Ceramics laboratories and small workshops sinter alumina and zirconia parts, ash samples and heat-treat small pieces in air. They need a front-loading electric muffle furnace that runs from an ordinary industrial socket, stands on a low bench and needs no water or gas. One person loads it cold, shuts the door, starts a ramp-and-hold program, and unloads it below 200 °C. It fires about once a day, indoors, in a dry room. The ware's own firing schedules fix the top temperature. About 300 furnaces a year will be built.

The room socket is fixed: 220 V, 50 Hz, single phase, IEC 60309, 32 A, 2P+E. People work beside the furnace while it is hot, and some will open the door without stopping the program.

| Need | Target or limit |
|---|---|
| Ware space, loaded from the front | 220 wide × 280 deep × 220 mm high, 20 mm or more from any heater |
| Ware with its setters | 8 kg |
| Firing temperature, in air | 1,700 °C |
| Outside size, door shut, without cord | 750 wide × 850 deep × 1,100 mm high |
| Mass | 220 kg at most |
| Outside surfaces, room at 25 °C | 70 °C at most |
| Door opening | 105° or more |
| Heating off when the door is opened | within 25 mm at its free edge, even with one contact stuck |
| Effort to latch the door | 50 N at most |
| Careless tug on the latched door | 150 N, no damage |
| Forearm leaned on the controls | 150 N, no damage |
| Enclosure | IP20 |
| Works cost | €4,500 at most |

The designer's answer:

**What the socket and the ware settle first**

The socket gives 220 V × 32 A, so 7 kW is all the heat there is. The lining has to live with that. The ware sets the chamber, and the chamber with its lining sets most of the outside.

**1. Heaters: eight hanging U elements in series.**
- Silicon carbide is out of its range at 1,700 °C in air, so the elements are molybdenum disilicide, grade 1800.
- They soften when hot. Laid flat they would sag, so they hang through the roof, four along each side.
- A 6/12 element takes 875 W at 8 V, and 7,000 / 875 = 8.
- Hot, the string has 8 × 0.073 = 0.585 Ω. Straight on 220 V it would draw 376 A, so a transformer is needed.
- With 68 to 20 turns it gives 65 V and about 107 A. Two parallel strings of four would need about 32 V and 215 A, with leads of twice the copper.
- Cold elements have far less resistance. The thyristor module therefore limits the mains current to 31 A, which is 31 × 68 / 20 = 105 A in the elements.

**2. Chamber: wider than its mouth.** The room is 320 × 320 × 250 mm high and the mouth 250 × 250. The element rows stand at 143 mm from the middle, behind the mouth's edges, so ware passing straight in cannot strike them. The hot legs clear the walls by 14 mm and the floor by 15 mm.

**3. Lining: fibre board in three layers.**
- The lining fills about 0.125 m³. In dense alumina brick, at some 3,000 kg/m³, it would weigh 375 kg, well over the whole furnace's limit. Fibre board it is.
- Floor, roof, sides and rear each have 45 mm of hot face and two 40 mm backings, 125 mm in all.
- The cost limit decides the grades: only the hot face is 1800 °C board, with lower grades behind.
- Hearth and roof are rebated 20 mm for the walls, and they and the side walls lap the collar's spigot by 30 mm, so no joint there runs straight out.

**4. Electrics under the hot zone.** The lining is 570 wide and 555 deep. Even without its clamps, the transformer measures 200 mm at its smallest side. Beside the lining that makes 770 mm, over the 750 limit before any wall is added. Behind it, with door and handle (98 mm), it makes 853 mm, over 850. Underneath, the base takes 275 mm and the furnace ends at 960 mm.

**5. One stream of air.** Air enters 4 mm slots in the base and passes the transformer and the thyristor's heat sink. Two fans in the deck push it up the 35 mm gap between casing and shell. It crosses the element terminals and leaves by the top cover. The terminals stand 90 mm out of the roof to keep their joints cool: an estimated 165 to 200 °C, to be tested. A guard hangs 20 mm above them, under the cover's slots.

**6. A side-hinged door with a fibre plug.**
- A drop-down door would put some 640 mm of door between user and mouth.
- A lifting door must raise its 408 mm plug by 329 mm to clear the mouth. The hot plug would then stand 160 mm above the shell, and the door's weight would need a balance.
- The hinge pins sit near the outer corner. As the door starts to open, the boss's far tip drifts 53 / 451 = 0.12 mm sideways for each millimetre outward, while its bevel gives 0.33 mm. It leaves the collar without rubbing.
- Slots let the plug be set 3 mm each way, to lie flat on the collar.
- The latch eye is set 1.3 mm short and squeezes the fibre faces with an estimated 600 N. Its lever rests past dead centre.

**7. A cool door skin.** A bright aluminium shield stands 6 mm off the skin and 11 mm from the plug's carrier. Slots in the door's bottom and rails feed air mainly to the 11 mm gap.

**8. Door interlock.** An arm on the lower hinge pin presses two switches in series with the contactor's coil. The contactor breaks both live and neutral. The plungers are pressed 1.7 mm at a 68 mm radius, so they are fully released when the free edge, at 637 mm, has moved 1.7 × 637 / 68 = 16 mm.

**9. Transformer core.** The tongue is 80 × 140 mm. Flux density is 220 / (4.44 × 50 × 68 × 0.0112) = 1.3 T; ordinary electrical sheet carries about 1.5 T. The primary's 5.6 × 2.8 mm strip runs at 32 / 15.7 = 2 A/mm².

**Making 300 a year**

- *Housing, casing, door:* DC01 sheet, mostly 1.5 and 2 mm, laser-cut, folded, welded and coated. Press tools would weigh on the cost at this number. Each bend's inside radius equals its sheet's thickness, and pan corners are relieved.
- *Top cover and door liners:* turret-punched. The cover alone has 371 equal slots, on an even pitch.
- *Fibre boards:* sawn, then routed where they have rebates, slots or bevels. This needs no moulds, but inside corners must be round.
- *Hinge parts:* laser-cut lugs with reamed seats, turned stainless pins, bronze bushes.
- *Handle:* milled from aluminium bar.
- *Holder jaws:* pressed and fired steatite, without undercuts.
- *Core and windings:* stamped sheets, interleaved; copper strip, wound and impregnated.
- *Bought:* elements, braids and clips, type B thermocouple, controller, meters, buttons, breaker, contactor, fuses, thyristor module, overtemperature limiter, 24 V supply, fans, latch, feet, cord and plug.

**Order of assembly**

1. Weld and coat the base, shell, casing, door and console.
2. Lower the transformer and switchgear into the open tub and wire them; fit the breaker, then the deck with its fans and door switches.
3. Line the casing from backing to hot face, close the roof, and bolt it to the deck.
4. Lower the shell over it and bolt it down from below.
5. Fit the thermocouple, then lower each element with its block and holder through the roof; clip on the braids.
6. Hang the door, pin the switch arm, fit the latch and set the switches.
7. Wire and fit the console; close the backs and the top.
8. Test earth, insulation and interlock; dry the lining, fire and calibrate. The elements then travel packed apart and are hung again on site.

**Check against the brief**

| Target | Verdict |
|---|---|
| Ware space | Met: at mid-height the thermocouple reaches 30 mm into the 320 mm chamber and leaves 290 mm of depth; a reach of 62 mm would leave 258 mm, 22 mm too little. Width and height met by the 250 × 250 mouth for 220 × 220, with 30 mm from ware to the hot legs |
| 8 kg of ware | To be tested hot; the pressure on 220 × 280 is only 1.3 kPa |
| 1,700 °C | To be tested, as must the time to cool below 200 °C, which one firing a day depends on |
| 220 V, 32 A socket | Met on the settings only: 31 A limit on the transformer, and up to 0.5 A for the controls, make 31.5 A. The limit's error must be measured, and its setting lowered if that passes 0.5 A |
| Outside size | Met: about 681 × 770 × 960 against 750 × 850 × 1,100, over breaker toggle, gland and hinge screws; the flue's cowl may raise the height to 1,100 at most |
| 220 kg | To be weighed; estimate 195 kg |
| 70 °C surfaces | Missed at the flue tube's end, which lets out chamber gas level with the top cover; the rest to be tested, with the door skin estimated at 56 °C. The top cover is in doubt: for a 45 °C rise the fans' full 270 m³/h takes up only 4 kW, so the heat lost at 1,700 °C must be worked out, and larger fans drawn if it is more. A slotted, double-walled cowl must cover the flue's end and mix its gas with fan air; its size is to be found by test, within the 150 mm of height left above the cover |
| Door opening | Met: 121° as drawn; the stay asked for below must leave at least 105° |
| Heating off | Met as drawn: 16 mm, or 21 mm if the plungers are set to their full 2.2 mm; two switches in series, two contactor poles. The switch that moves to the shell must be checked against the 25 mm by itself |
| Latch effort | To be tested; about 30 N expected |
| 150 N tug | Handle's bow met, at about 40 MPa (150 × 160 / 4 N mm on some 150 mm³) against a yield of some 240 MPa; door skin and latch to be tested |
| 150 N on the controls | Fixing met: about 140 N of shear on each of two M5 screws if one end takes it all, against 5 × 1.5 × 140 = 1,050 N before the cheek's sheet yields at the hole; panel and touch screen to be tested |
| IP20 | Met: widest open slot 10 mm, too narrow for the 12 mm test finger; the 13 mm one round the lower hinge pin lies under the hinge lug |
| €4,500 | Not costed, and the parts list must be priced before release; graded lining, sheet and board parts without tools of their own, and one series circuit serve it |
| 300 a year | Served by the processes above |

**Weak spots I accept, save where a change is named**

- The door seal is not gas-tight.
- Both door switches depend on one arm and its pin. One must move to a cool place on the shell, where the door itself presses it and frees it within the same 25 mm at the free edge.
- The open door turns the plug's face towards the user, which is why unloading waits for 200 °C. Some will open it sooner, so a lock that only current can free must hold the door shut above that. It needs its own sensor in the chamber, as type B gives under 0.2 mV there and the lining lags behind; type S gives 1.4 mV, but its life at 1,700 °C must be tested, and a broken one must leave the door locked.
- The opening stop lies within 27 mm of the pivot, so a shove on the handle comes back there more than twenty times as large. A stay farther out must take that load before the stop is reached, yet let the door open 105°, or the hinges could tear and drop the door.
- The hot roof board spans 320 mm and carries 2.8 kg of elements; its sag must be measured over repeated firings, and a thicker board drawn if it keeps growing.
- The element holders may reach about 285 °C, an estimate to be tested.

**Next**

1. Draw the four changes asked for above, which all protect people; the model that follows has none of them.
2. Try them on a hot furnace, and close the other tests and sums left open above.
3. Release the model only then. All four hold it up.

design.py (build123d, millimetres) builds the pieces and their assembly, and ends with product, the parts list, where each made piece names the folder of its shop programs. Its other words: bodies: what moves as one, the first standing still; joins: how the copies of a body hold; joints: a tree, each at 0 in the pose drawn; stops: copies that meet at the end of a range; followers: pushed along until they touch; order: each copy with the way it comes from, and how far; show: about six seconds of the product at work; carries: the load of its use; yearly: how many are made in a year; spec: the ratings, loads, sizes and flows of such a product; harnesses: wires and cables with their ends, holds and runs, cut to length. Part 1 of 4:

FILE: design.py
import math

from build123d import *


SIDES = (-1, 1)
ABOVE = (Align.CENTER, Align.CENTER, Align.MIN)
BELOW = (Align.CENTER, Align.CENTER, Align.MAX)
RIGHT, LEFT, BACK, FRONT, UP, DOWN = (1, 0, 0), (-1, 0, 0), (0, 1, 0), (0, -1, 0), (0, 0, 1), (0, 0, -1)

# Sheet and fasteners; every bend has one thickness as its inside radius
LIGHT_SHEET, THIN, THICK, FILM = 1, 1.5, 2, 0.25
RELIEF, SEAM = 0.5, 0.2
CLEAR = {3: 3.4, 4: 4.5, 5: 5.5, 6: 6.6, 8: 9}
CLINCH_HOLE = {3: 4.2, 4: 5.4, 5: 6.4}

# Housing
WIDTH, DEPTH = 650, 620
HALF = WIDTH / 2
FOOT_H = 20
BASE_H, SHELL_H, FRAME = 275, 655, 28
FLOOR_Z, DECK_Z = FOOT_H + THICK, FOOT_H + BASE_H
TOP_Z = DECK_Z + SHELL_H
OPENING_W, OPENING_H = WIDTH - 2 * FRAME, SHELL_H - 2 * FRAME
VENT, VENT_PITCH, VENT_COUNT, VENT_Y, VENT_Z = (30, 4), (62, 20), (9, 2), 297, 23
REAR_POST, DECK_FLANGE, DECK_END_W, DECK_SETBACK = 90, 25, 460, 1.5
BAR_L, DECK_BAR_L, BAR_W, BAR_T, FOOT_X, FOOT_YS = 636, 580, 40, 10, 270, (40, 580)
SEAT_W, SEAT_H, SEAT_L, SEAT_T, SEAT_Y, SEAT_PITCH, SEAT_BOLT_X = 30, 25, 490, 3, 350, 230, 307
BASE_BACK, BASE_BACK_PITCH = (510, 270), (492, 200)
SHELL_BACK, SHELL_BACK_PITCH = (636, 640), (616, 270)
SHELL_BOLTS = [(s * SEAT_BOLT_X, SEAT_Y + k * SEAT_PITCH) for s in SIDES for k in (-1, 0, 1)]
COVER_W, COVER_D = OPENING_W - 2, DEPTH - 2 * FRAME - 2
COVER_SLOT, COVER_PITCH, COVER_COUNT, COVER_HOLE = (36, 4), (50, 15), (11, 34), 26
COVER_KEY = -5  # its screws lie off centre, so the cover fits one way only
COVER_SCREWS = [(s * 287, COVER_KEY + k * 261) for s in SIDES for k in SIDES]
BAFFLE_W, BAFFLE_L, BAFFLE_H, BAFFLE_FLANGE, BAFFLE_VENT, BAFFLE_VENT_Y = 436, 520, 12, 14, (50, 330), 70
LEDGE_W, LEDGE_L, LEDGE_X = 44, 600, 300
RATING_LABEL, RATING_Z, WARNING_LABEL, WARNING_Z = (100, 60), 187, (42, 38), 90

# Console; places on the panel are measured from its middle
NOSE, SLOPE = 118, 7
PANEL_W, PANEL_H, PANEL_UP, PANEL_SINK = 476, 193, 146.5, 10
CONSOLE_SCREW_Y, CONSOLE_SCREW_PITCH = -25, 200
LUG_W, LUG_H, LUG_Y, LUG_LEAD_IN = 60, 222, -10, (14, 4)
SCREEN_AT, SCREEN_FRAME, SCREEN_GLASS, SCREEN_VIEW = (-117, 0), (203, 148, 6), (185, 141), (154, 86)
SCREEN_BODY, SCREEN_STUDS = (175, 129, 40), (190, 120)
METER_ATS, METER_FRAME, METER_WINDOW, NEEDLE_Y = [(67, 40), (177, 40)], (70, 41, 5), (60, 31), -13
METER_BODY, METER_STUDS, METER_SWEEP = (47, 33, 35), 60, 100
STOP_AT, START_AT, SELECTOR_AT, USB_AT, STYLUS_AT = (75, -40), (135, -40), (195, -40), (35, -40), (5, -8)
BUTTON_HOLE, BUTTON_TRAVEL = 22.3, 4  # IEC 60947-5-1
USB_MOUTH, USB_SCREWS = (5.1, 12.5), 28  # USB type A
STYLUS_D, STYLUS_L, STYLUS_OFF = 6, 92, 8
GRIP = THIN + FILM

# Hot zone, about the chamber's axis
MOUTH, ROOM_W, ROOM_D = 250, 320, 320
HOT, BACKING, REBATE, LAP, FRONT_FILL, BLANKET, CEMENT = 45, 40, 20, 30, 80, 5, 0.5
LINING, THROAT = HOT + 2 * BACKING, THIN + FRONT_FILL + LAP
HOT_W, HOT_H, HOT_D = ROOM_W + 2 * HOT, MOUTH + 2 * HOT, ROOM_D + HOT
INNER_W, INNER_H, INNER_D = HOT_W + 2 * BACKING, HOT_H + 2 * BACKING, LAP + ROOM_D + LINING
LINED_W, LINED_H, LINED_D = ROOM_W + 2 * LINING, MOUTH + 2 * LINING, FRONT_FILL + INNER_D
SPIGOT_W, SPIGOT_H = ROOM_W - 2 * CEMENT, MOUTH + 2 * (REBATE - CEMENT)
ROOM_Y, CASING_END = THROAT + ROOM_D / 2, THIN + LINED_D + BLANKET
BACK_JOINT_X = -64
BEARER_H, BEARER_W, BEARER_L, BEARER_TIP, BEARER_YS, BEARER_BOLT_X = 30, 26, 560, 10, (130, 510), 260
AXIS_H = BEARER_H + THIN + LINED_H / 2
AXIS_Z = DECK_Z + AXIS_H
ROOF_Z = AXIS_Z + LINED_H / 2
COLLAR, RECESS_W, RECESS_H, RECESS_D, RECESS_R, BEVEL = 380, 302, 288, 30, 6, 10
STEP_W, STEP_D = 266, 42
PLATE_SLOT, PLATE_SLOT_PITCH, PLATE_SLOTS, PLATE_SLOT_Z, PLATE_RELIEF = (40, 5), 12.5, 35, 313, 206
FLUE_D, FLUE_BORE, FLUE_HOLE = 16, 10, 16.5
PROBE_D, PROBE_HOLE, PROBE_REACH, PROBE_STUDS = 8, 12, 30, 48

HOT_LEG, TERMINAL, LEG_PITCH, HOT_L, TERMINAL_L = 6, 12, 30, 230, 220
ELEMENT_X, ELEMENT_PITCH, ELEMENTS_A_SIDE = 143, 75, 4
ELEMENT_TOP, ELEMENT_OHMS = 90, 8 ** 2 / 875
ROOF_SLOT, PASSAGE, TERMINAL_HOLE = (46, 16), (56, 26), 14
HOLDER_L, HOLDER_T, HOLDER_H, HOLDER_GAP, LEG_PLAY, WAVE_T = 58, 12, 20, 1, 1.5, 0.5
BRAID_W, BRAID_PLY, BRAID_T, BRAID_R, BRAID_LOOP, BRAID_BOW, BRAID_END = 25, 0.8, 3, 20, 48, 30, 12
SPRING_W, SPRING_T, SPRING_MOUTH, SPRING_LIP, SQUEEZE = 20, 0.8, 45, 4, 0.15
WRAP_R, CUSHION_D = TERMINAL / 2 + BRAID_PLY - SQUEEZE, 13
BRAID_Z, END_TERMINAL = ROOF_Z + ELEMENT_TOP - BRAID_W / 2, ((ELEMENTS_A_SIDE - 1) * ELEMENT_PITCH + LEG_PITCH) / 2
POST_H, POST_THREAD, POST_LUG, POST_WASHER_T, EAR_W = 30, 10.5, 3, 1.5, 36
LEAD_Y, LEAD_D, PROBE_LEAD_X, GROMMET_HOLE, GROMMET_BORE = 575, 10, -250, 25, 19
CLIP_ZS, CLIP_REACH, STANDOFF_D, STANDOFF_L = (-110, 190), 14, 7.1, 25

# Door, about the middle of its outer face
DOOR_H, DOOR_T, DOOR_LIP, DOOR_GAP, DOOR_OPEN, DOOR_MOST = 644, 60, 14, 6, 104, 121
BUFFER, BUFFER_Y = (15, 600, 2), -46.5
PIVOT_X, PIVOT_Y = -312, -24
HINGE_W, HINGE_T, HINGE_END, HINGE_SCREW_YS = 20, 5, 85, (20, 45, 70)
PIN_D, PIN_PLAY, PIN_HEAD, UPPER_PIN_L, LOWER_PIN_L = 10, 0.1, (16, 4), 14, 32.5
PAD_L, PAD_W = 80, 47
BUSH_D, BUSH_PRESS, BUSH_FLANGE = 14, 0.04, (18, 1.8)
DOOR_FOOT = DECK_Z + THIN + HINGE_T + BUSH_FLANGE[1]
DOOR_Z, DOOR_FACE = DOOR_FOOT + DOOR_H / 2, DOOR_GAP + DOOR_T
RAIL_L, RAIL_LIP, RAIL_SPAN, RAIL_D = 643, 12, 409, DOOR_T - 2 * THIN
STILE_D, STILE_FOOT, ANGLE_LAP = 54, 16, 9.5
PLUG_W, PLUG_H, PLUG_T, PLUG_LAND, PLUG_PLAY = 384, 408, 45, 4, 2.5
PLUG_SCREW_PITCH, PLUG_SCREW_IN, PLUG_SCREW_PROUD, PLUG_HOLE = 150, 27, 8, 30
STILE_X, PLUG_FACE, BOSS_H = PLUG_W / 2 + PLUG_PLAY + THIN, COLLAR - 2, RECESS_D - 1
PLUG_SETTING, RAIL_SLOT, RAIL_SLOT_PITCH, RAIL_SLOTS, RAIL_SLOT_IN = 3, (92, 13), 98, 4, 13
DOOR_VENT, DOOR_VENTS, DOOR_VENT_IN = (90, 10), 5, 16
SHIELD_W, SHIELD_H, SHIELD_OFF, SHIELD_FOOT, SHIELD_RAMP = 356, 404, 6, 14, 10
LINER_T, DIMPLE_D, DIMPLE_H, DIMPLE_PITCH = 0.5, 6, 1.2, (16, 14)
TOP_LINER, SIDE_LINER, BOTTOM_LINER = (620, 138), (406, 112), (620, 42)
SIDE_LINER_X, LINER_HOLE = 254, 10
HANDLE_X, HANDLE_PITCH, HANDLE_OUT, HANDLE_W, HANDLE_T, HANDLE_R, HANDLE_EDGE = 270, 160, 32, 15, 8, 6, 2
HANDLE_HOLE, HANDLE_THREAD = 13, 11
ARM_L, ARM_W, ARM_ANGLE, ARM_REACH, CROSS_PIN = 72, 15, 75, 68, (3, 14)
SWITCH_BODY, SWITCH_HOLES = (27.8, 15.9, 10.3), [(-11.1, 5.15), (11.1, -5.15)]  # size V3
SWITCH_PLUNGER, SWITCH_PRESS, SWITCH_SETTING = (-6.3, 10.75), 1.7, 2
SWITCH_PLATE, SWITCH_PLATE_AT, SWITCH_SCREWS = (56, 44), (11, 11), [(14, 22), (30, 22)]
ARM_Z, LOWER_PIN_Z = DECK_Z - THICK - THIN - SWITCH_BODY[2], DOOR_FOOT + THIN + HINGE_T

# Latch: x runs back from the shell's front, z stands off the wall
LATCH_PIVOT, LATCH_LOW, LATCH_TRUNNION, LATCH_HIGH, LATCH_END = 8, 7.5, 21, 9, 58
HOOK_X, HOOK_Z, EYE_WIRE, EYE_STEM, EYE_W, EYE_BACK = -13.5, 3.1, 3, 2.8, 24, 20
LATCH_SCREWS = [(24, s * 11.5) for s in SIDES]
KEEPER_SCREWS = [(-23, s * 7.5) for s in SIDES]
LATCH_DRAW = 1.3  # the eye is screwed in so much shorter than its span, and squeezes the fibre faces
EYE_L = math.hypot(LATCH_TRUNNION - HOOK_X, LATCH_HIGH - HOOK_Z) - LATCH_DRAW

# Breaker, DIN 43880, two modules
BREAKER_Y, BREAKER_Z, BREAKER_W, BREAKER_NOSE, BREAKER_SCREWS = 530, 133, 36, 45, 66
BREAKER_H, BREAKER_BODY, BREAKER_GROOVE, BREAKER_PROUD = 85, 50, 5.5, 12
TOGGLE_AT, TOGGLE_THROW = (0, -10, 9), 70

# Power parts in the base
TONGUE, STACK, CORE_BOLT_X, CORE_LIFT = 80, 140, 100, 4  # EI 240 laminations
LIMB, WINDOW_H, FORMER_H = TONGUE / 2, 1.5 * TONGUE, 1.5 * TONGUE - 2
FORMER_R, FORMER_T, PRIMARY_T, BARRIER_T, SECONDARY_T, COIL_H = 3, 2, 14, 2, 15, 108
PRIMARY_TURNS, SECONDARY_TURNS, MAINS_VOLTS, WATTS, FEED_OHMS = 68, 20, 220, 7000, 0.017
ELEMENT_VOLTS = MAINS_VOLTS * SECONDARY_TURNS / PRIMARY_TURNS  # 65 V, and 107 A in the hot elements
MAINS_AMPS, ELEMENT_AMPS = round(WATTS / MAINS_VOLTS), round(ELEMENT_VOLTS / (2 * ELEMENTS_A_SIDE * ELEMENT_OHMS + FEED_OHMS))
TRANSFORMER_X, TRANSFORMER_Y, ANGLE_T, ANGLE_LEG, ANGLE_BOLT = -130, 400, 3, 42, 28
CORE_HOLE, SLEEVE_FLANGE, CORE_WASHER_T = 11, (20, 2), 1.6
YOKE_H, LIFTING_HOLE, LIFTING_ATS, LEADS_X = 75, 20, [(-70, 35), (70, 35)], 25
FUSES_UP, FUSES_H, FUSES_T, FUSES_SCREWS, FUSES_PITCH, CUTOUT = 30, 40, 30, 66, 28, (10, 22, 5)
SINK_AT, SINK_L, SINK_H, SINK_TOP, FIN_T, FIN_PITCH, FINS = (190, 420), 160, 42, 8, 3, 14, 12
SINK_LIFT, SINK_LAP, SINK_FOOT, SINK_SCREWS = 30, 22, 36, 8 * FIN_PITCH
THYRISTOR_BODY, THYRISTOR_SCREWS, UNIT_FOOT = (60, 80, 60), 93, 3
CT_AT, CT_SCREWS, CT_HIGH = (75, 365), 62, 34
DIN_AT, DIN_L, DIN_SCREWS = (130, 190), 280, 260  # EN 60715, 35 x 7.5
FAN_ATS, FAN_SIDE, FAN_T, FAN_BORE, FAN_PITCH, GUARD_T = [(-150, 260), (150, 260)], 120, 25, 116, 105, 1
GLAND_X, GLAND_Z, GLAND_D, CORD_D = 290, 220, 25, 14.5
EARTH_ATS = [(190, 540), (72, 112), (-215, 115)]
CONSOLE_EARTH, DECK_EARTH, SHELL_EARTH, CASING_EARTH, LUG_T, WASHER_T = (-215, -55), (180, 575), (308, 600), (-240, -170), 1, 0.7
LINK_EARTH = (-200, 545)
PLUG_AT, PLUG_R = (-60, 720), 32
RAIL_DEVICES = {  # x, width, length, height of the shoulders, height
    "End stop": (20, 10, 44, 25, 35),
    "Limiter": (36.5, 23, 100, 70, 110),
    "Distribution block": (63, 30, 60, 40, 50),
    "Power supply": (98, 40, 90, 80, 100),
    "Control fuse": (127, 18, 80, 45, 65),
    "Fast fuse": (149.5, 27, 106, 50, 78),
    "Contactor": (190.5, 55, 114, 96, 136),
}
END_STOP_XS = (20, 223)
MOUNT_H = 5


def at(point, z_dir, x_dir=None):
    return Plane(point, x_dir=x_dir, z_dir=z_dir).location


def spot(place, *point):
    return tuple((place * Pos(*point)).position)


def way(place, *direction):
    return tuple((place * Pos(*direction)).position - place.position)


def grid(x_pitch, y_pitch, columns=2, rows=2):
    return [((i - (columns - 1) / 2) * x_pitch, (j - (rows - 1) / 2) * y_pitch) for i in range(columns) for j in range(rows)]


# Where the sub-assemblies lie
FLIP, HALF_TURN = Rot(180, 0, 0), Rot(0, 0, 180)
BASE, FLOOR, DECK = Pos(0, 0, FOOT_H), Pos(0, 0, FLOOR_Z), Pos(0, 0, DECK_Z)
WINDOW = Pos(0, -NOSE, 0) * Rot(90 - SLOPE, 0, 0) * Pos(0, PANEL_UP, 0)
PANEL = BASE * WINDOW * Pos(0, 0, FILM - PANEL_SINK)
MUFFLE = at((0, 0, AXIS_Z), FRONT, RIGHT)
CASING_BACK = at((0, CASING_END + THIN, AXIS_Z), BACK, LEFT)
SWING = Pos(PIVOT_X, PIVOT_Y) * Rot(0, 0, -DOOR_OPEN) * Pos(-PIVOT_X, -PIVOT_Y)
DOOR = SWING * at((0, -DOOR_FACE, DOOR_Z), BACK, LEFT)
DOOR_INSIDE = DOOR * Pos(0, AXIS_Z - DOOR_Z, THIN)
DOOR_PLUG = DOOR * Pos(0, AXIS_Z - DOOR_Z, DOOR_FACE)
LATCH = at((HALF, 0, DOOR_Z), RIGHT, BACK)
SIDE_WALL = at((HALF, BREAKER_Y, FOOT_H), RIGHT, BACK)
BREAKER = SIDE_WALL * Pos(0, BREAKER_Z)
ARM = Pos(PIVOT_X, PIVOT_Y) * Rot(0, 0, ARM_ANGLE)
SWITCH = ARM * Pos(ARM_REACH - SWITCH_PLUNGER[0], ARM_W / 2 - SWITCH_PRESS + SWITCH_PLUNGER[1], -THICK - THIN) * FLIP
TRANSFORMER = FLOOR * Pos(TRANSFORMER_X, TRANSFORMER_Y, BAR_T)
COILS = TRANSFORMER * Pos(0, 0, CORE_LIFT + LIMB + FORMER_H / 2)
GLAND = at((GLAND_X, DEPTH, FOOT_H + GLAND_Z), BACK, LEFT)
ELEMENT_GRID = grid(2 * ELEMENT_X, ELEMENT_PITCH, 2, ELEMENTS_A_SIDE)
BEARER_HOLES = grid(2 * BEARER_BOLT_X, 0, 2, 1)
BEARER_BOLTS = [(x, y) for y in BEARER_YS for x, _ in BEARER_HOLES]
FAN_SCREWS = [(x + u, y + v) for x, y in FAN_ATS for u, v in grid(FAN_PITCH, FAN_PITCH)]
GROMMETS = [(x, LEAD_Y) for x in (-ELEMENT_X, ELEMENT_X, PROBE_LEAD_X)]
SWITCH_NUTS = [spot(SWITCH, *p)[:2] for p in SWITCH_SCREWS]
BAR_HOLES = [(s * FOOT_X, 0) for s in SIDES] + [(TRANSFORMER_X + s * CORE_BOLT_X, 0) for s in SIDES]
CORE_HOLES = grid(2 * CORE_BOLT_X, LIMB + WINDOW_H)
DIN_HOLES = [(DIN_AT[0] + s * DIN_SCREWS / 2, DIN_AT[1]) for s in SIDES]
SINK_HOLES = [(SINK_AT[0] + s * SINK_SCREWS / 2, SINK_AT[1] - SINK_FOOT / 2) for s in SIDES]
SINK_THREADS = [(s * SINK_SCREWS / 2, (SINK_LAP - SINK_L) / 2) for s in SIDES]
FUSES_HOLES = [(s * FUSES_SCREWS / 2, FUSES_UP) for s in SIDES]
CT_HOLES = [(CT_AT[0], CT_AT[1] + s * CT_SCREWS / 2) for s in SIDES]
PANEL_STUDS = [(SCREEN_AT[0] + u, SCREEN_AT[1] + v) for u, v in grid(*SCREEN_STUDS)]
PANEL_STUDS += [(x + s * METER_STUDS / 2, y) for x, y in METER_ATS for s in SIDES]
USB_HOLES = [(USB_AT[0], USB_AT[1] + s * USB_SCREWS / 2) for s in SIDES]
CASING_STUDS = grid(PROBE_STUDS, 0, 2, 1)
POST_ATS = [(-s * ELEMENT_X, BRAID_Z - AXIS_Z) for s in SIDES]
CLIP_ATS = [(x, z) for x, _ in POST_ATS for z in CLIP_ZS]
STANDOFF_ATS = [(x + CLIP_REACH, z) for x, z in CLIP_ATS]
MOUNTS = {  # place, way of the wires, their thickness
    "feed rear": (FLOOR * Pos(290, 420), BACK, 11), "feed middle": (FLOOR * Pos(290, 255), BACK, 7), "feed front": (FLOOR * Pos(290, 190), BACK, 7),
    "loom right": (FLOOR * Pos(150, 78), RIGHT, 7), "loom middle": (FLOOR * Pos(15, 78), RIGHT, 8), "loom left": (FLOOR * Pos(-90, 78), RIGHT, 7),
    "probe rear": (FLOOR * Pos(-290, 420), BACK, 7), "probe front": (FLOOR * Pos(-290, 260), BACK, 7),
    "signal front": (FLOOR * Pos(-45, 135), BACK, 8), "signal rear": (FLOOR * Pos(20, 410), BACK, 8),
    "wall": (at((THICK - HALF, 130, 200), RIGHT, BACK), UP, 4),
    "fans": (DECK * Pos(0, 215, -THICK) * FLIP, BACK, 4),
}
LINER_HOLES = [(DOOR_Z - AXIS_Z + s * HANDLE_PITCH / 2, HANDLE_X - SIDE_LINER_X) for s in SIDES]
LEDGE_HINGE_HOLES = [(PIVOT_X + LEDGE_X, y - DEPTH / 2 - COVER_KEY) for y in HINGE_SCREW_YS]
LEDGE_COVER_HOLES = [(x + LEDGE_X, y - COVER_KEY) for x, y in COVER_SCREWS if x < 0]


# ---------------------------------------------------------------- Shared features
def folded(plane, points, length, t):
    """Sheet whose middle follows points, reaching half its length to each side of plane."""
    with BuildPart() as sheet:
        with BuildSketch(plane):
            with BuildLine():
                FilletPolyline(*points, radius=1.5 * t)
            trace(line_width=t)
        extrude(amount=length / 2, both=True)
    return sheet.part


def channel(plane, width, depth, length, t, lip=0):
    """A U by its outer sizes, standing on its web, with lips turned inward if asked."""
    x = (width - t) / 2
    wall = [(x, t / 2), (x, depth - t / 2), (width / 2 - lip, depth - t / 2)] if lip else [(x, t / 2), (x, depth)]
    return folded(plane, [(-u, v) for u, v in reversed(wall)] + wall, length, t)


def pan(width, height, depth, t, lip=0):
    """A tray by its outer sizes, with relieved corners that its side walls close."""
    corner = 2 * t + RELIEF
    with BuildPart() as tray:
        add(channel(Plane.YZ, height, depth, width - 2 * corner, t))
        add(channel(Plane.XZ, width, depth, height - 2 * corner, t, lip))
        with Locations(*[(s * (width - t) / 2, 0, corner) for s in SIDES]):
            Box(t, height, depth - corner * (2 if lip else 1), align=ABOVE)
        with Locations(*[(0, s * (height - t) / 2, corner) for s in SIDES]):
            Box(width - 2 * (t + SEAM), t, depth - corner, align=ABOVE)
    return tray.part


def holes(place, points, d, reach=THICK):
    """Holes in the piece being built, at points of a plane and reach deep to both sides of it."""
    with Locations(*[place * Pos(*point) for point in points]):
        Cylinder(d / 2, 2 * reach, mode=Mode.SUBTRACT)


def plate(width, height, t, radius=0, bore=0):
    with BuildPart() as flat:
        with BuildSketch():
            RectangleRounded(width, height, radius) if radius else Rectangle(width, height)
            if bore:
                Circle(bore / 2, mode=Mode.SUBTRACT)
        extrude(amount=t)
    return flat.part


# ---------------------------------------------------------------- Base
def make_base_tub():
    corner = 2 * THICK + RELIEF
    x, y = HALF - THICK / 2, DEPTH - THICK / 2
    with BuildPart() as tub:
        add(channel(Plane.XZ.offset((corner - DEPTH) / 2), WIDTH, BASE_H, DEPTH - corner, THICK))
        for s in SIDES:  # rear posts
            post = [(s * x, DEPTH - 2 * corner), (s * x, y), (s * (HALF - REAR_POST), y)]
            add(folded(Plane.XY.offset((BASE_H + corner) / 2), post, BASE_H - corner, THICK))
        with BuildSketch(Plane.YZ):
            with Locations((VENT_Y, VENT_Z)), GridLocations(*VENT_PITCH, *VENT_COUNT):
                SlotOverall(*VENT)
        extrude(amount=HALF, both=True, mode=Mode.SUBTRACT)
        breaker = BASE.inverse() * BREAKER
        with Locations(breaker):
            Box(BREAKER_W + 2 * SEAM, BREAKER_NOSE + 2 * SEAM, 2 * THICK, mode=Mode.SUBTRACT)
        holes(breaker, grid(BREAKER_SCREWS, 0, 2, 1), CLEAR[4])
        holes(at((0, DEPTH, BASE_H / 2), BACK, LEFT), grid(*BASE_BACK_PITCH), CLINCH_HOLE[4])
        holes(BASE.inverse() * GLAND, [(0, 0)], GLAND_D + SEAM)
        holes(Pos(), [(s * FOOT_X, y) for s in SIDES for y in FOOT_YS], CLEAR[8])
        holes(Pos(), DIN_HOLES + SINK_HOLES + CT_HOLES, CLINCH_HOLE[4])
        holes(Pos(), [*EARTH_ATS, LINK_EARTH], 6)
    return tub.part


def make_floor_bar():
    with BuildPart() as bar:
        Box(BAR_L, BAR_W, BAR_T, align=ABOVE)
        holes(Pos(), BAR_HOLES, 8, BAR_T)
    return bar.part


def make_deck_seat():
    """The deck is bolted onto two of these, and comes off for the transformer."""
    with BuildPart() as seat:
        add(folded(Plane.XZ, [(SEAT_T / 2, SEAT_H), (SEAT_T / 2, SEAT_T / 2), (SEAT_W, SEAT_T / 2)], SEAT_L, SEAT_T))
        holes(Pos(HALF - THICK - SEAT_BOLT_X, 0), grid(0, SEAT_PITCH, 1, 3), CLEAR[5], SEAT_T)
    return seat.part


def make_deck():
    length = DEPTH - THICK - 2 * DECK_SETBACK
    with BuildPart() as deck:
        with Locations(Pos(0, DECK_SETBACK + length / 2) * FLIP):
            add(plate(WIDTH - 2 * (THICK + RELIEF), length - 6 * THICK, THICK))
            add(channel(Plane.YZ, length, DECK_FLANGE, DECK_END_W, THICK))
        holes(Pos(), FAN_ATS, FAN_BORE)
        holes(Pos(), FAN_SCREWS + SWITCH_NUTS, CLINCH_HOLE[4])
        holes(Pos(), SHELL_BOLTS + BEARER_BOLTS, CLEAR[5])
        holes(Pos(), GROMMETS, GROMMET_HOLE)
        holes(Pos(), [DECK_EARTH, LINK_EARTH], 6)
    return deck.part


def make_deck_bar():
    with BuildPart() as bar:
        Box(DECK_BAR_L, BAR_W, BAR_T, align=ABOVE)
        holes(Pos(), BEARER_HOLES, CLEAR[5], BAR_T)
    return bar.part


def make_console_lug():
    x, z, (run, rise) = LUG_W / 2, THICK / 2, LUG_LEAD_IN
    with BuildPart() as lug:
        add(folded(Plane.XZ, [(-x - run, z + rise), (-x, z), (x, z)], LUG_H, THICK))
        holes(Pos(CONSOLE_SCREW_Y - LUG_Y, 0), grid(0, CONSOLE_SCREW_PITCH, 1, 2), CLINCH_HOLE[5])
    return lug.part


def make_base_back():
    with BuildPart() as back:
        with BuildSketch():
            RectangleRounded(*BASE_BACK, 3)
            with GridLocations(*COVER_PITCH, 9, 12):
                SlotOverall(*COVER_SLOT, mode=Mode.SUBTRACT)
        extrude(amount=THIN)
        holes(Pos(), grid(*BASE_BACK_PITCH), CLEAR[4])
    return back.part


def make_breaker_bracket():
    leg, end, top = BREAKER_W / 2 + 5, BREAKER_SCREWS / 2 + 9, BREAKER_BODY - BREAKER_GROOVE + THIN / 2
    with BuildPart() as bracket:
        hat = [(-end, THIN / 2), (-leg, THIN / 2), (-leg, top), (leg, top), (leg, THIN / 2), (end, THIN / 2)]
        add(folded(Plane.XZ, hat, 35, THIN))  # as wide as the EN 60715 rail whose groove it lies in
        holes(Pos(), grid(BREAKER_SCREWS, 0, 2, 1), CLINCH_HOLE[4])
    return bracket.part


def make_rating_label():
    return plate(*RATING_LABEL, FILM, 1)


def make_warning_label():
    return plate(*WARNING_LABEL, FILM, 2)


# ---------------------------------------------------------------- Console
def console_outline(inset):
    """The console from the side, inset from its outer faces."""
    lean = math.radians(SLOPE)
    front = [(-NOSE + inset / math.cos(lean) + z * math.tan(lean), z) for z in (inset, BASE_H - inset)]
    return [(-RELIEF, inset), *front, (-RELIEF, BASE_H - inset)]


def make_console():
    with BuildPart() as console:
        add(folded(Plane.YZ, console_outline(THICK / 2), WIDTH, THICK))
        with Locations(WINDOW):
            Box(PANEL_W, PANEL_H, 3 * THICK, mode=Mode.SUBTRACT)
        with BuildSketch(Plane.XY.offset(BASE_H)):  # way for the hinge pin
            SlotCenterPoint((PIVOT_X, 0), (PIVOT_X, PIVOT_Y), PIN_D + 3)
        extrude(amount=-THICK, mode=Mode.SUBTRACT)
        holes(Pos(), [CONSOLE_EARTH], 6)
    return console.part


def make_console_cheek():
    """Thinner than the tub's wall, so that it slides over the lug."""
    with BuildPart() as cheek:
        with BuildSketch() as outline:
            Polygon(*reversed(console_outline(THICK)), align=None)
            fillet(outline.vertices().sort_by(Axis.X)[:2], THICK)
        extrude(amount=THIN)
        holes(Pos(CONSOLE_SCREW_Y, BASE_H / 2), grid(0, CONSOLE_SCREW_PITCH, 1, 2), CLEAR[5])
    return cheek.part


def panel_cutouts():
    with BuildSketch() as cutouts:
        with Locations(SCREEN_AT):
            Rectangle(SCREEN_BODY[0] + 1, SCREEN_BODY[1] + 1)
        with Locations(*METER_ATS):
            Rectangle(METER_BODY[0] + 1, METER_BODY[1] + 1)
        with Locations(STOP_AT, START_AT, SELECTOR_AT):
            Circle(BUTTON_HOLE / 2)
            Rectangle(3.2, 13, align=(Align.CENTER, Align.MIN))
        with Locations(USB_AT):
            Rectangle(USB_MOUTH[0] + 3, USB_MOUTH[1] + 3)
        with Locations(*PANEL_STUDS, *USB_HOLES):
            Circle(CLEAR[3] / 2)
    return cutouts.sketch


def make_control_panel():
    with BuildPart() as panel:
        add(pan(PANEL_W + 2 * THIN, PANEL_H + 2 * THIN, PANEL_SINK - THICK + THIN, THIN))
        extrude(panel_cutouts(), THIN, mode=Mode.SUBTRACT)
    return panel.part


def make_overlay():
    with BuildPart() as overlay:
        add(plate(PANEL_W - 4, PANEL_H - 4, FILM, 2))
        extrude(panel_cutouts(), FILM, mode=Mode.SUBTRACT)
    return overlay.part


# ---------------------------------------------------------------- Shell
def shell_side(s):
    with BuildPart() as side:
        with Locations(at((0, DEPTH / 2, SHELL_H / 2), (-s, 0, 0), BACK)):
            add(pan(DEPTH, SHELL_H, FRAME, THIN))
        holes(Pos(-s * HALF, 0), [p for p in SHELL_BOLTS if s * p[0] > 0], CLINCH_HOLE[5])
        rear = at((s * (SHELL_BACK_PITCH[0] / 2 - HALF), DEPTH, SHELL_H / 2), BACK, LEFT)
        holes(rear, grid(*SHELL_BACK_PITCH, 1, 3), CLINCH_HOLE[4])
    return side.part


def make_left_side():
    with BuildPart() as side:
        add(shell_side(-1))
        holes(Pos(HALF + PIVOT_X, 0, SHELL_H), [(0, y) for y in HINGE_SCREW_YS], CLEAR[5])
        with Locations((FRAME / 2, 0, THIN + HINGE_T)):  # way for the hinge lug
            Box(FRAME, 2 * (2 * THIN + RELIEF), FRAME, align=BELOW, mode=Mode.SUBTRACT)
    return side.part


def make_right_side():
    with BuildPart() as side:
        add(shell_side(1))
        holes(Pos(-HALF, 0, -DECK_Z) * LATCH, LATCH_SCREWS, CLINCH_HOLE[3])
        holes(Pos(-HALF, 0), [SHELL_EARTH], 6)
    return side.part


def make_shell_rail():
    return folded(Plane.YZ, [(THIN / 2, FRAME), (THIN / 2, THIN / 2), (FRAME, THIN / 2)], OPENING_W - 2 * RELIEF, THIN)


def make_cover_ledge():
    with BuildPart() as ledge:
        add(plate(LEDGE_W, LEDGE_L, HINGE_T, 2))
        holes(Pos(), LEDGE_HINGE_HOLES, 5, HINGE_T)
        holes(Pos(), LEDGE_COVER_HOLES, 4, HINGE_T)
    return ledge.part


def cover_slots():
    flue = (0, ROOM_Y - DEPTH / 2)
    return [p for p in grid(*COVER_PITCH, *COVER_COUNT) if math.dist(p, flue) > COVER_HOLE]


def make_top_cover():
    with BuildPart() as cover:
        with BuildSketch():
            Rectangle(COVER_W, COVER_D)
            with Locations(*cover_slots()):
                SlotOverall(*COVER_SLOT, mode=Mode.SUBTRACT)
            with Locations((0, ROOM_Y - DEPTH / 2)):
                Circle(COVER_HOLE / 2, mode=Mode.SUBTRACT)
            with Locations(*COVER_SCREWS):
                Circle(CLEAR[4] / 2, mode=Mode.SUBTRACT)
        extrude(amount=THIN)
    return cover.part


def make_terminal_guard():
    """Hangs under the cover's slots and over all that is live; the air leaves round it and by its middle."""
    t = LIGHT_SHEET
    x, end, top = (BAFFLE_W - t) / 2, BAFFLE_W / 2 + BAFFLE_FLANGE, BAFFLE_H - t / 2
    with BuildPart() as guard:
        add(folded(Plane.XZ, [(-end, top), (-x, top), (-x, t / 2), (x, t / 2), (x, top), (end, top)], BAFFLE_L, t))
        with Locations((0, BAFFLE_VENT_Y)):
            add(plate(*BAFFLE_VENT, t, 10), mode=Mode.SUBTRACT)
    return guard.part


def make_shell_back():
    with BuildPart() as back:
        add(plate(*SHELL_BACK, THIN, 3))
        holes(Pos(), grid(*SHELL_BACK_PITCH, 2, 3), CLEAR[4])
    return back.part


# ---------------------------------------------------------------- Casing and lining
def make_casing():
    return channel(Plane.XZ, LINED_W + 4 * THIN, LINED_H + THIN, CASING_END - THIN, THIN)


def make_casing_back():
    with BuildPart() as back:
        with BuildSketch():
            RectangleRounded(LINED_W + 14, LINED_H + 12, 3)
            for x, y in POST_ATS:  # ears for the terminal posts
                SlotCenterPoint((x, LINED_H / 2), (x, y), EAR_W)
        extrude(amount=-THIN)
        holes(Pos(), [(0, 0)], PROBE_D + 2)
        holes(Pos(), CASING_STUDS, 4)
        holes(Pos(), [CASING_EARTH, *POST_ATS], 6)
        holes(Pos(), STANDOFF_ATS, STANDOFF_D)
    return back.part


def make_casing_bearer():
    web, tip, top = BEARER_TIP - BEARER_W + THICK / 2, BEARER_TIP, BEARER_H - THICK / 2
    with BuildPart() as bearer:
        add(folded(Plane.YZ, [(tip, THICK / 2), (web, THICK / 2), (web, top), (tip, top)], BEARER_L, THICK))
        holes(Pos(), BEARER_HOLES, CLINCH_HOLE[5])
    return bearer.part


def make_front_plate():
    with BuildPart() as front:
        with BuildSketch():
            with Locations((0, SHELL_H / 2 - AXIS_H)):
                RectangleRounded(OPENING_W - 4, OPENING_H - 3, 1)
            Rectangle(COLLAR + 1, COLLAR + 1, mode=Mode.SUBTRACT)
            with PolarLocations(PLATE_RELIEF * math.sqrt(2), 4, 45):  # slits let the hot rim grow
                Circle(2, mode=Mode.SUBTRACT)
                Rectangle(30, THIN, align=(Align.MAX, Align.CENTER), mode=Mode.SUBTRACT)
            with Locations((0, PLATE_SLOT_Z)), GridLocations(PLATE_SLOT_PITCH, 0, PLATE_SLOTS, 1):
                SlotOverall(*PLATE_SLOT, rotation=90, mode=Mode.SUBTRACT)
        extrude(amount=-THIN)
    return front.part


def collar_board(width, height, x, y):
    """One of the four boards round the mouth, with its share of the bevelled, stepped recess and of the spigot behind."""
    with BuildPart() as board:
        Box(COLLAR, COLLAR, THROAT - LAP, align=BELOW)
        Box(SPIGOT_W, SPIGOT_H, THROAT, align=BELOW)  # hearth, walls and roof lap it
        with Locations((x, y)):
            Box(width, height, THROAT, align=BELOW, mode=Mode.INTERSECT)
        for depth, inset in ((0, 0), (RECESS_D, BEVEL)):
            with BuildSketch(Plane.XY.offset(-depth)):
                RectangleRounded(RECESS_W - 2 * inset, RECESS_H - 2 * inset, RECESS_R)
        loft(ruled=True, mode=Mode.SUBTRACT)
        Box(STEP_W, MOUTH, STEP_D, align=BELOW, mode=Mode.SUBTRACT)
    return board.part


def make_collar_lintel():
    return collar_board(COLLAR, (COLLAR - MOUTH) / 2, 0, (COLLAR + MOUTH) / 4)


def make_collar_jamb():
    return collar_board((COLLAR - MOUTH) / 2, MOUTH, (COLLAR + MOUTH) / 4, 0)


def make_hearth():
    with BuildPart() as hearth:
        with Locations((0, (HOT - LAP) / 2, -REBATE)):
            Box(HOT_W, HOT_D + LAP, HOT - REBATE, align=BELOW)
        Box(ROOM_W, ROOM_D, REBATE, align=BELOW)
    return hearth.part


def make_roof():
    with BuildPart() as roof:
        add(make_hearth())
        with BuildSketch():
            with Locations(*ELEMENT_GRID):
                SlotOverall(*ROOF_SLOT, rotation=90)
            Circle(FLUE_BORE / 2)
        extrude(amount=-HOT, mode=Mode.SUBTRACT)
    return roof.part


def make_wall_board():
    return plate(ROOM_D + LAP, MOUTH + 2 * REBATE, HOT)


def make_wide_back_board():
    with BuildPart() as board:
        with Locations(((HOT_W / 2 + BACK_JOINT_X) / 2, 0)):
            Box(HOT_W / 2 - BACK_JOINT_X, MOUTH + 2 * REBATE, HOT, align=ABOVE)
        Hole(PROBE_HOLE / 2)
    return board.part


def make_narrow_back_board():
    return plate(HOT_W / 2 + BACK_JOINT_X, MOUTH + 2 * REBATE, HOT)


def make_floor_backing():
    return plate(INNER_W, INNER_D, BACKING)


def make_outer_floor_backing():
    """The outer layer runs through to the front plate, over the joints of the others."""
    return plate(LINED_W, LINED_D, BACKING)


def make_side_backing():
    return plate(INNER_D, HOT_H, BACKING)


def make_outer_side_backing():
    return plate(LINED_D, INNER_H, BACKING)


def make_rear_backing():
    return plate(HOT_W, HOT_H, BACKING, bore=PROBE_HOLE)


def make_rear_blanket():
    """Drawn as squeezed; it takes up the boards' scatter, their cement and their shrinkage."""
    return plate(LINED_W, LINED_H, BLANKET, bore=PROBE_HOLE)


def roof_layer(width, depth):
    with BuildPart() as board:
        with BuildSketch():
            with Locations((0, ROOM_D / 2 + LINING)):
                Rectangle(width, depth, align=(Align.CENTER, Align.MAX))
            with Locations(*ELEMENT_GRID):
                SlotOverall(*PASSAGE, rotation=90, mode=Mode.SUBTRACT)
            Circle(FLUE_HOLE / 2, mode=Mode.SUBTRACT)
        extrude(amount=-BACKING)
    return board.part


def make_roof_backing():
    return roof_layer(INNER_W, INNER_D)


def make_outer_roof_backing():
    return roof_layer(LINED_W, LINED_D)


def make_lintel_backing():
    return plate(INNER_W, FRONT_FILL, (INNER_H - COLLAR) / 2)


def make_jamb_backing():
    return plate(FRONT_FILL, COLLAR, (INNER_W - COLLAR) / 2 - CEMENT)


def make_flue_tube():
    with BuildPart() as tube:
        Cylinder(FLUE_D / 2, TOP_Z - ROOF_Z + 2 * BACKING, align=BELOW)
        Hole(FLUE_BORE / 2)
    return tube.part


# ---------------------------------------------------------------- Elements
def make_element():
    """MoSi2 U element 6/12; its terminals end on z = 0."""
    y, bend = LEG_PITCH / 2, (LEG_PITCH + HOT_LEG) / 2 - TERMINAL_L - HOT_L
    with BuildPart() as element:
        with BuildSketch(Plane.XY.offset(bend)):
            with Locations((0, -y)):
                Circle(HOT_LEG / 2)
        revolve(axis=Axis((0, 0, bend), RIGHT), revolution_arc=180)
        with Locations(*[(0, s * y, -TERMINAL_L) for s in SIDES]):
            Cylinder(HOT_LEG / 2, -bend - TERMINAL_L, align=BELOW)
            Cone(HOT_LEG / 2, TERMINAL / 2, 10, align=BELOW)
            Cylinder(TERMINAL / 2, TERMINAL_L, align=ABOVE)
    return element.part


def make_passage_block():
    with BuildPart() as block:
        with BuildSketch():
            SlotOverall(PASSAGE[0] - 0.5, PASSAGE[1] - 0.5, rotation=90)
            with GridLocations(0, LEG_PITCH, 1, 2):
                Circle(TERMINAL_HOLE / 2, mode=Mode.SUBTRACT)
        extrude(amount=-2 * BACKING)
    return block.part


def make_holder_jaw():
    """One groove places a leg; the other is wide, and takes the second leg where it comes."""
    with BuildPart() as jaw:
        with Locations((0, 0, HOLDER_GAP / 2)):
            add(plate(HOLDER_L, HOLDER_H, HOLDER_T, 3, CLEAR[5]))
        holes(Rot(90, 0, 0), [(-LEG_PITCH / 2, 0)], CUSHION_D, HOLDER_H)
        with BuildSketch(Plane.XZ), Locations((LEG_PITCH / 2, 0)):
            SlotCenterToCenter(2 * LEG_PLAY, CUSHION_D)
        extrude(amount=HOLDER_H, both=True, mode=Mode.SUBTRACT)
    return jaw.part


def make_leg_cushion():
    """A soft sleeve between the brittle leg and the jaws, drawn a little into both."""
    return make_ring(TERMINAL - 2 * SQUEEZE, CUSHION_D + 2 * SQUEEZE, HOLDER_H)


def braid(path, terminals):  # each ply is drawn as thick as its metal
    """A slack, doubled band of flat braid on edge, pressed round the terminals."""
    with BuildPart() as link:
        with BuildSketch():
            for inset, mode in ((0, Mode.ADD), (BRAID_PLY, Mode.SUBTRACT)):
                with BuildLine(mode=Mode.PRIVATE) as middle:
                    FilletPolyline(*path, radius=BRAID_R)
                trace(middle.line, BRAID_T - 2 * inset, mode=mode)
                with Locations(*terminals):
                    Circle(WRAP_R - inset, mode=mode)
        extrude(amount=BRAID_W / 2, both=True)
    return link.part


def make_link_braid():
    y = (ELEMENT_PITCH - LEG_PITCH) / 2
    return braid([(0, -y), (-BRAID_LOOP, -y), (-BRAID_LOOP, y), (0, y)], [(0, -y), (0, y)])


def make_cross_braid():
    half = [(ELEMENT_X - 2 * BRAID_LOOP, -BRAID_BOW), (ELEMENT_X - BRAID_LOOP, 0), (ELEMENT_X, 0)]
    return braid([(-x, y) for x, y in reversed(half)] + half, grid(2 * ELEMENT_X, 0, 2, 1))


def make_end_braid():
    y = CASING_END + THIN + POST_H + BRAID_T / 2 - ROOM_Y - END_TERMINAL
    with BuildPart() as link:
        add(braid([(0, 0), (-BRAID_LOOP, 0), (-BRAID_LOOP, y), (BRAID_END, y)], [(0, 0)]))
        with Locations((0, y)):
            Box(2 * BRAID_END, BRAID_T, BRAID_W)
        holes(at((0, y, 0), BACK), [(0, 0)], CLEAR[6], BRAID_T)
    return link.part


def make_terminal_clip():
    """A C of spring strip with flared lips, drawn a little into the braid that it presses on."""
    r = WRAP_R - SQUEEZE + SPRING_T / 2
    with BuildPart() as clip:
        with BuildSketch():
            with BuildLine():
                CenterArc((0, 0), r, SPRING_MOUTH - 180, 360 - 2 * SPRING_MOUTH)
            trace(line_width=SPRING_T)
            with PolarLocations(r - SPRING_T / 2, 2, 180 - SPRING_MOUTH, 2 * SPRING_MOUTH, endpoint=True):
                Rectangle(SPRING_LIP, SPRING_T, align=(Align.MIN, Align.CENTER))
        extrude(amount=SPRING_W / 2, both=True)
    return clip.part


def make_terminal_post():
    with BuildPart() as post:
        Cylinder(12, POST_H, align=ABOVE)
        with BuildSketch(Plane.XY.offset(POST_H / 2)):
            RegularPolygon(15, 8)
        extrude(amount=6, both=True)
        holes(Pos(), [(0, 0, 0), (0, 0, POST_H)], 6, POST_THREAD)
    return post.part


# ---------------------------------------------------------------- Door
def make_door_pan():
    with BuildPart() as door:
        add(pan(WIDTH, DOOR_H, DOOR_T, THIN, DOOR_LIP))
        holes(at((-PIVOT_X, 0, DOOR_FACE + PIVOT_Y), BACK), [(0, 0)], PIN_D, DOOR_H)
        holes(Pos(-HANDLE_X, 0), grid(0, HANDLE_PITCH, 1, 2), CLEAR[4])
        holes(DOOR.inverse() * SWING * LATCH, KEEPER_SCREWS, CLINCH_HOLE[3])
        with BuildSketch(Plane.XZ.offset(DOOR_H / 2)):  # air inlet in the bottom wall
            with Locations((0, DOOR_VENT_IN)), GridLocations(RAIL_SLOT_PITCH, 0, DOOR_VENTS, 1):
                SlotOverall(*DOOR_VENT)
        extrude(amount=-THIN, mode=Mode.SUBTRACT)
    return door.part


def make_door_angle():
    section = [(THIN / 2, ANGLE_LAP), (THIN / 2, THIN / 2), (DOOR_LIP - THIN, THIN / 2)]
    return folded(Plane.YZ, section, WIDTH - 2 * (DOOR_LIP + SEAM), THIN)


def make_door_buffer():
    return plate(*BUFFER)


def make_door_rail():
    with BuildPart() as rail:
        add(channel(Plane.YZ, RAIL_D, RAIL_LIP, RAIL_L, THIN))
        with BuildSketch():  # air rises between plug and skin
            with Locations((0, RAIL_SLOT_IN - RAIL_D / 2)), GridLocations(RAIL_SLOT_PITCH, 0, RAIL_SLOTS, 1):
                RectangleRounded(*RAIL_SLOT, 2)
        extrude(amount=THIN, mode=Mode.SUBTRACT)
    return rail.part


def make_door_stile():
    with BuildPart() as stile:
        add(folded(Plane.XZ, [(-STILE_FOOT, THICK / 2), (THICK / 2, THICK / 2), (THICK / 2, STILE_D)], PLUG_H, THICK))
        with BuildSketch(Plane.YZ):  # the plug is set in these to lie flat on the collar
            with Locations((0, DOOR_FACE - THIN - PLUG_SCREW_IN)), GridLocations(PLUG_SCREW_PITCH, 0, 3, 1):
                SlotCenterToCenter(2 * PLUG_SETTING, CLEAR[5], rotation=90)
        extrude(amount=THICK, mode=Mode.SUBTRACT)
    return stile.part


def make_plug_carrier():
    with BuildPart() as carrier:
        with Locations((0, 0, -PLUG_T - THIN)):
            add(channel(Plane.XZ, 2 * STILE_X, PLUG_T + THIN - PLUG_LAND, PLUG_H, THIN))
        holes(at((0, 0, -PLUG_SCREW_IN), RIGHT, BACK), grid(PLUG_SCREW_PITCH, 0, 3, 1), CLINCH_HOLE[5], STILE_X)
    return carrier.part


def make_plug_half():
    with BuildPart() as plug:
        with Locations((0, 0, -PLUG_LAND)):
            Box(PLUG_W, PLUG_H, PLUG_T - PLUG_LAND, align=BELOW)
        Box(PLUG_FACE, PLUG_FACE, PLUG_LAND, align=BELOW)
        with BuildSketch():
            Rectangle(RECESS_W - 2 * PLUG_PLAY, RECESS_H - 2 * PLUG_PLAY)
        extrude(amount=BOSS_H, taper=math.degrees(math.atan2(BEVEL, RECESS_D)))
        split(bisect_by=Plane.YZ)
        holes(at((PLUG_W / 2, 0, -PLUG_SCREW_IN), RIGHT, BACK), grid(PLUG_SCREW_PITCH, 0, 3, 1), CLEAR[5], PLUG_HOLE)
    return plug.part


def dimples(size, clear_of=()):
    columns, rows = int(size[0] / DIMPLE_PITCH[0] - 0.5), int(size[1] / DIMPLE_PITCH[1])
    staggered = [(x + (-1) ** (k % rows) * DIMPLE_PITCH[0] / 4, y) for k, (x, y) in enumerate(grid(*DIMPLE_PITCH, columns, rows))]
    return [p for p in staggered if all(math.dist(p, hole) > 11 for hole in clear_of)]


def liner(size, screw_holes=()):
    with BuildPart() as foil:
        Box(*size, LINER_T, align=ABOVE)
        if screw_holes:
            holes(Pos(), screw_holes, LINER_HOLE)
        for z, mode in ((LINER_T, Mode.ADD), (0, Mode.SUBTRACT)):
            with Locations(*[(x, y, z) for x, y in dimples(size, screw_holes)]):
                Cone(DIMPLE_D / 2 + DIMPLE_H, DIMPLE_D / 2, DIMPLE_H, align=ABOVE, mode=mode)
    return foil.part


def make_top_liner():
    return liner(TOP_LINER)


def make_side_liner():
    return liner(SIDE_LINER, LINER_HOLES)


def make_bottom_liner():
    return liner(BOTTOM_LINER)


def make_heat_shield():
    """Bright sheet between carrier and skin, with rising air on both sides."""
    z, foot = LIGHT_SHEET / 2, SHIELD_W / 2 - SHIELD_FOOT
    half = [(foot - SHIELD_RAMP, z + SHIELD_OFF), (foot, z), (SHIELD_W / 2, z)]
    return folded(Plane.XZ, [(-u, v) for u, v in reversed(half)] + half, SHIELD_H, LIGHT_SHEET)


def handle_outline(runout=0):
    with BuildSketch() as bow:
        RectangleRounded(HANDLE_PITCH + HANDLE_T, 2 * HANDLE_OUT, HANDLE_R + HANDLE_T)
        RectangleRounded(HANDLE_PITCH - HANDLE_T, 2 * (HANDLE_OUT - HANDLE_T), HANDLE_R, mode=Mode.SUBTRACT)
        split(bisect_by=Plane.ZX.offset(-runout))
    return bow.sketch


def make_handle():
    with BuildPart() as handle:
        extrude(handle_outline(), HANDLE_W / 2, both=True)
        fillet(handle.edges().filter_by(Plane.XY).filter_by_position(Axis.Y, 1, HANDLE_OUT), HANDLE_EDGE)
        holes(Rot(90, 0, 0), grid(HANDLE_PITCH, 0, 2, 1), 4, HANDLE_THREAD)
    return handle.part


def make_hinge_pad():
    """Leads the pin's load into the door's skin and side wall."""
    with BuildPart() as pad:
        with Locations((THIN - HALF - PIVOT_X, 2 * THIN - DOOR_FACE - PIVOT_Y)):
            Box(PAD_L, PAD_W, HINGE_T, align=Align.MIN)
        Hole(PIN_D / 2)
    return pad.part


def make_hinge_lug():
    with BuildPart() as lug:
        with Locations((0, (HINGE_END - PIVOT_Y - HINGE_W / 2) / 2 - 1)):
            add(plate(HINGE_W, HINGE_END - PIVOT_Y + HINGE_W / 2 + 2, HINGE_T, 2))
        Hole(BUSH_D / 2)
    return lug.part


def make_hinge_plate():
    with BuildPart() as hinge:
        add(make_hinge_lug())
        holes(Pos(), [(0, y - PIVOT_Y) for y in HINGE_SCREW_YS], CLEAR[5], HINGE_T)
    return hinge.part

def make_hinge_bush():
    with BuildPart() as bush:
        Cylinder((BUSH_D + BUSH_PRESS) / 2, HINGE_T, align=ABOVE)
        chamfer(bush.edges().sort_by(Axis.Z)[-1], 0.5)
        Cylinder(BUSH_FLANGE[0] / 2, BUSH_FLANGE[1], align=BELOW)
        Hole(PIN_D / 2)
    return bush.part


def hinge_pin(length):
    with BuildPart() as pin:
        Cylinder((PIN_D - PIN_PLAY) / 2, length, align=ABOVE)
        chamfer(pin.edges().sort_by(Axis.Z)[-1], 0.5)
        Cylinder(PIN_HEAD[0] / 2, PIN_HEAD[1], align=BELOW)
    return pin.part


def make_upper_pin():
    return hinge_pin(UPPER_PIN_L)


def make_lower_pin():
    with BuildPart() as pin:
        add(hinge_pin(LOWER_PIN_L))
        holes(at((0, 0, LOWER_PIN_Z - ARM_Z), BACK), [(0, 0)], CROSS_PIN[0], PIN_D)
    return pin.part


def make_switch_arm():
    with BuildPart() as arm:
        with Locations((-ARM_W / 2, 0)):
            Box(ARM_L + ARM_W / 2, ARM_W, ARM_W, align=(Align.MIN, Align.CENTER, Align.CENTER))
        Hole(PIN_D / 2)
        holes(Rot(90, 0, 0), [(0, 0)], CROSS_PIN[0], ARM_W)
    return arm.part


def make_switch_plate():
    with BuildPart() as carrier:
        with BuildSketch():
            with Locations(SWITCH_PLATE_AT):
                RectangleRounded(*SWITCH_PLATE, 8)
            with Locations(*SWITCH_SCREWS):
                SlotCenterToCenter(2 * SWITCH_SETTING, CLEAR[4], rotation=90, mode=Mode.SUBTRACT)
        extrude(amount=THIN)
        holes(Pos(), SWITCH_HOLES, 3)
    return carrier.part


# ---------------------------------------------------------------- Transformer and heat sink
def make_core():
    with BuildPart() as core:
        with BuildSketch(Plane.XZ):
            Rectangle(3 * TONGUE, 2 * LIMB + WINDOW_H)
            with GridLocations(TONGUE + LIMB, 0, 2, 1):
                Rectangle(LIMB, WINDOW_H, mode=Mode.SUBTRACT)
            with Locations(*CORE_HOLES):
                Circle(CORE_HOLE / 2, mode=Mode.SUBTRACT)
        extrude(amount=STACK / 2, both=True)
    return core.part


def coil(under, build, height):
    """A layer round the core's tongue, over the layers that are already under it."""
    with BuildPart() as layer:
        with BuildSketch():
            for out, mode in ((under + build, Mode.ADD), (under, Mode.SUBTRACT)):
                RectangleRounded(TONGUE + 1 + 2 * out, STACK + 2 * FORMER_R + 2 * out, FORMER_R + out, mode=mode)
        extrude(amount=height / 2, both=True)
    return layer.part


def make_coil_former():
    return coil(0, FORMER_T, FORMER_H)


def make_primary_winding():
    return coil(FORMER_T, PRIMARY_T, COIL_H)


def make_coil_barrier():
    return coil(FORMER_T + PRIMARY_T, BARRIER_T, FORMER_H)


def make_secondary_winding():
    return coil(FORMER_T + PRIMARY_T + BARRIER_T, SECONDARY_T, COIL_H)
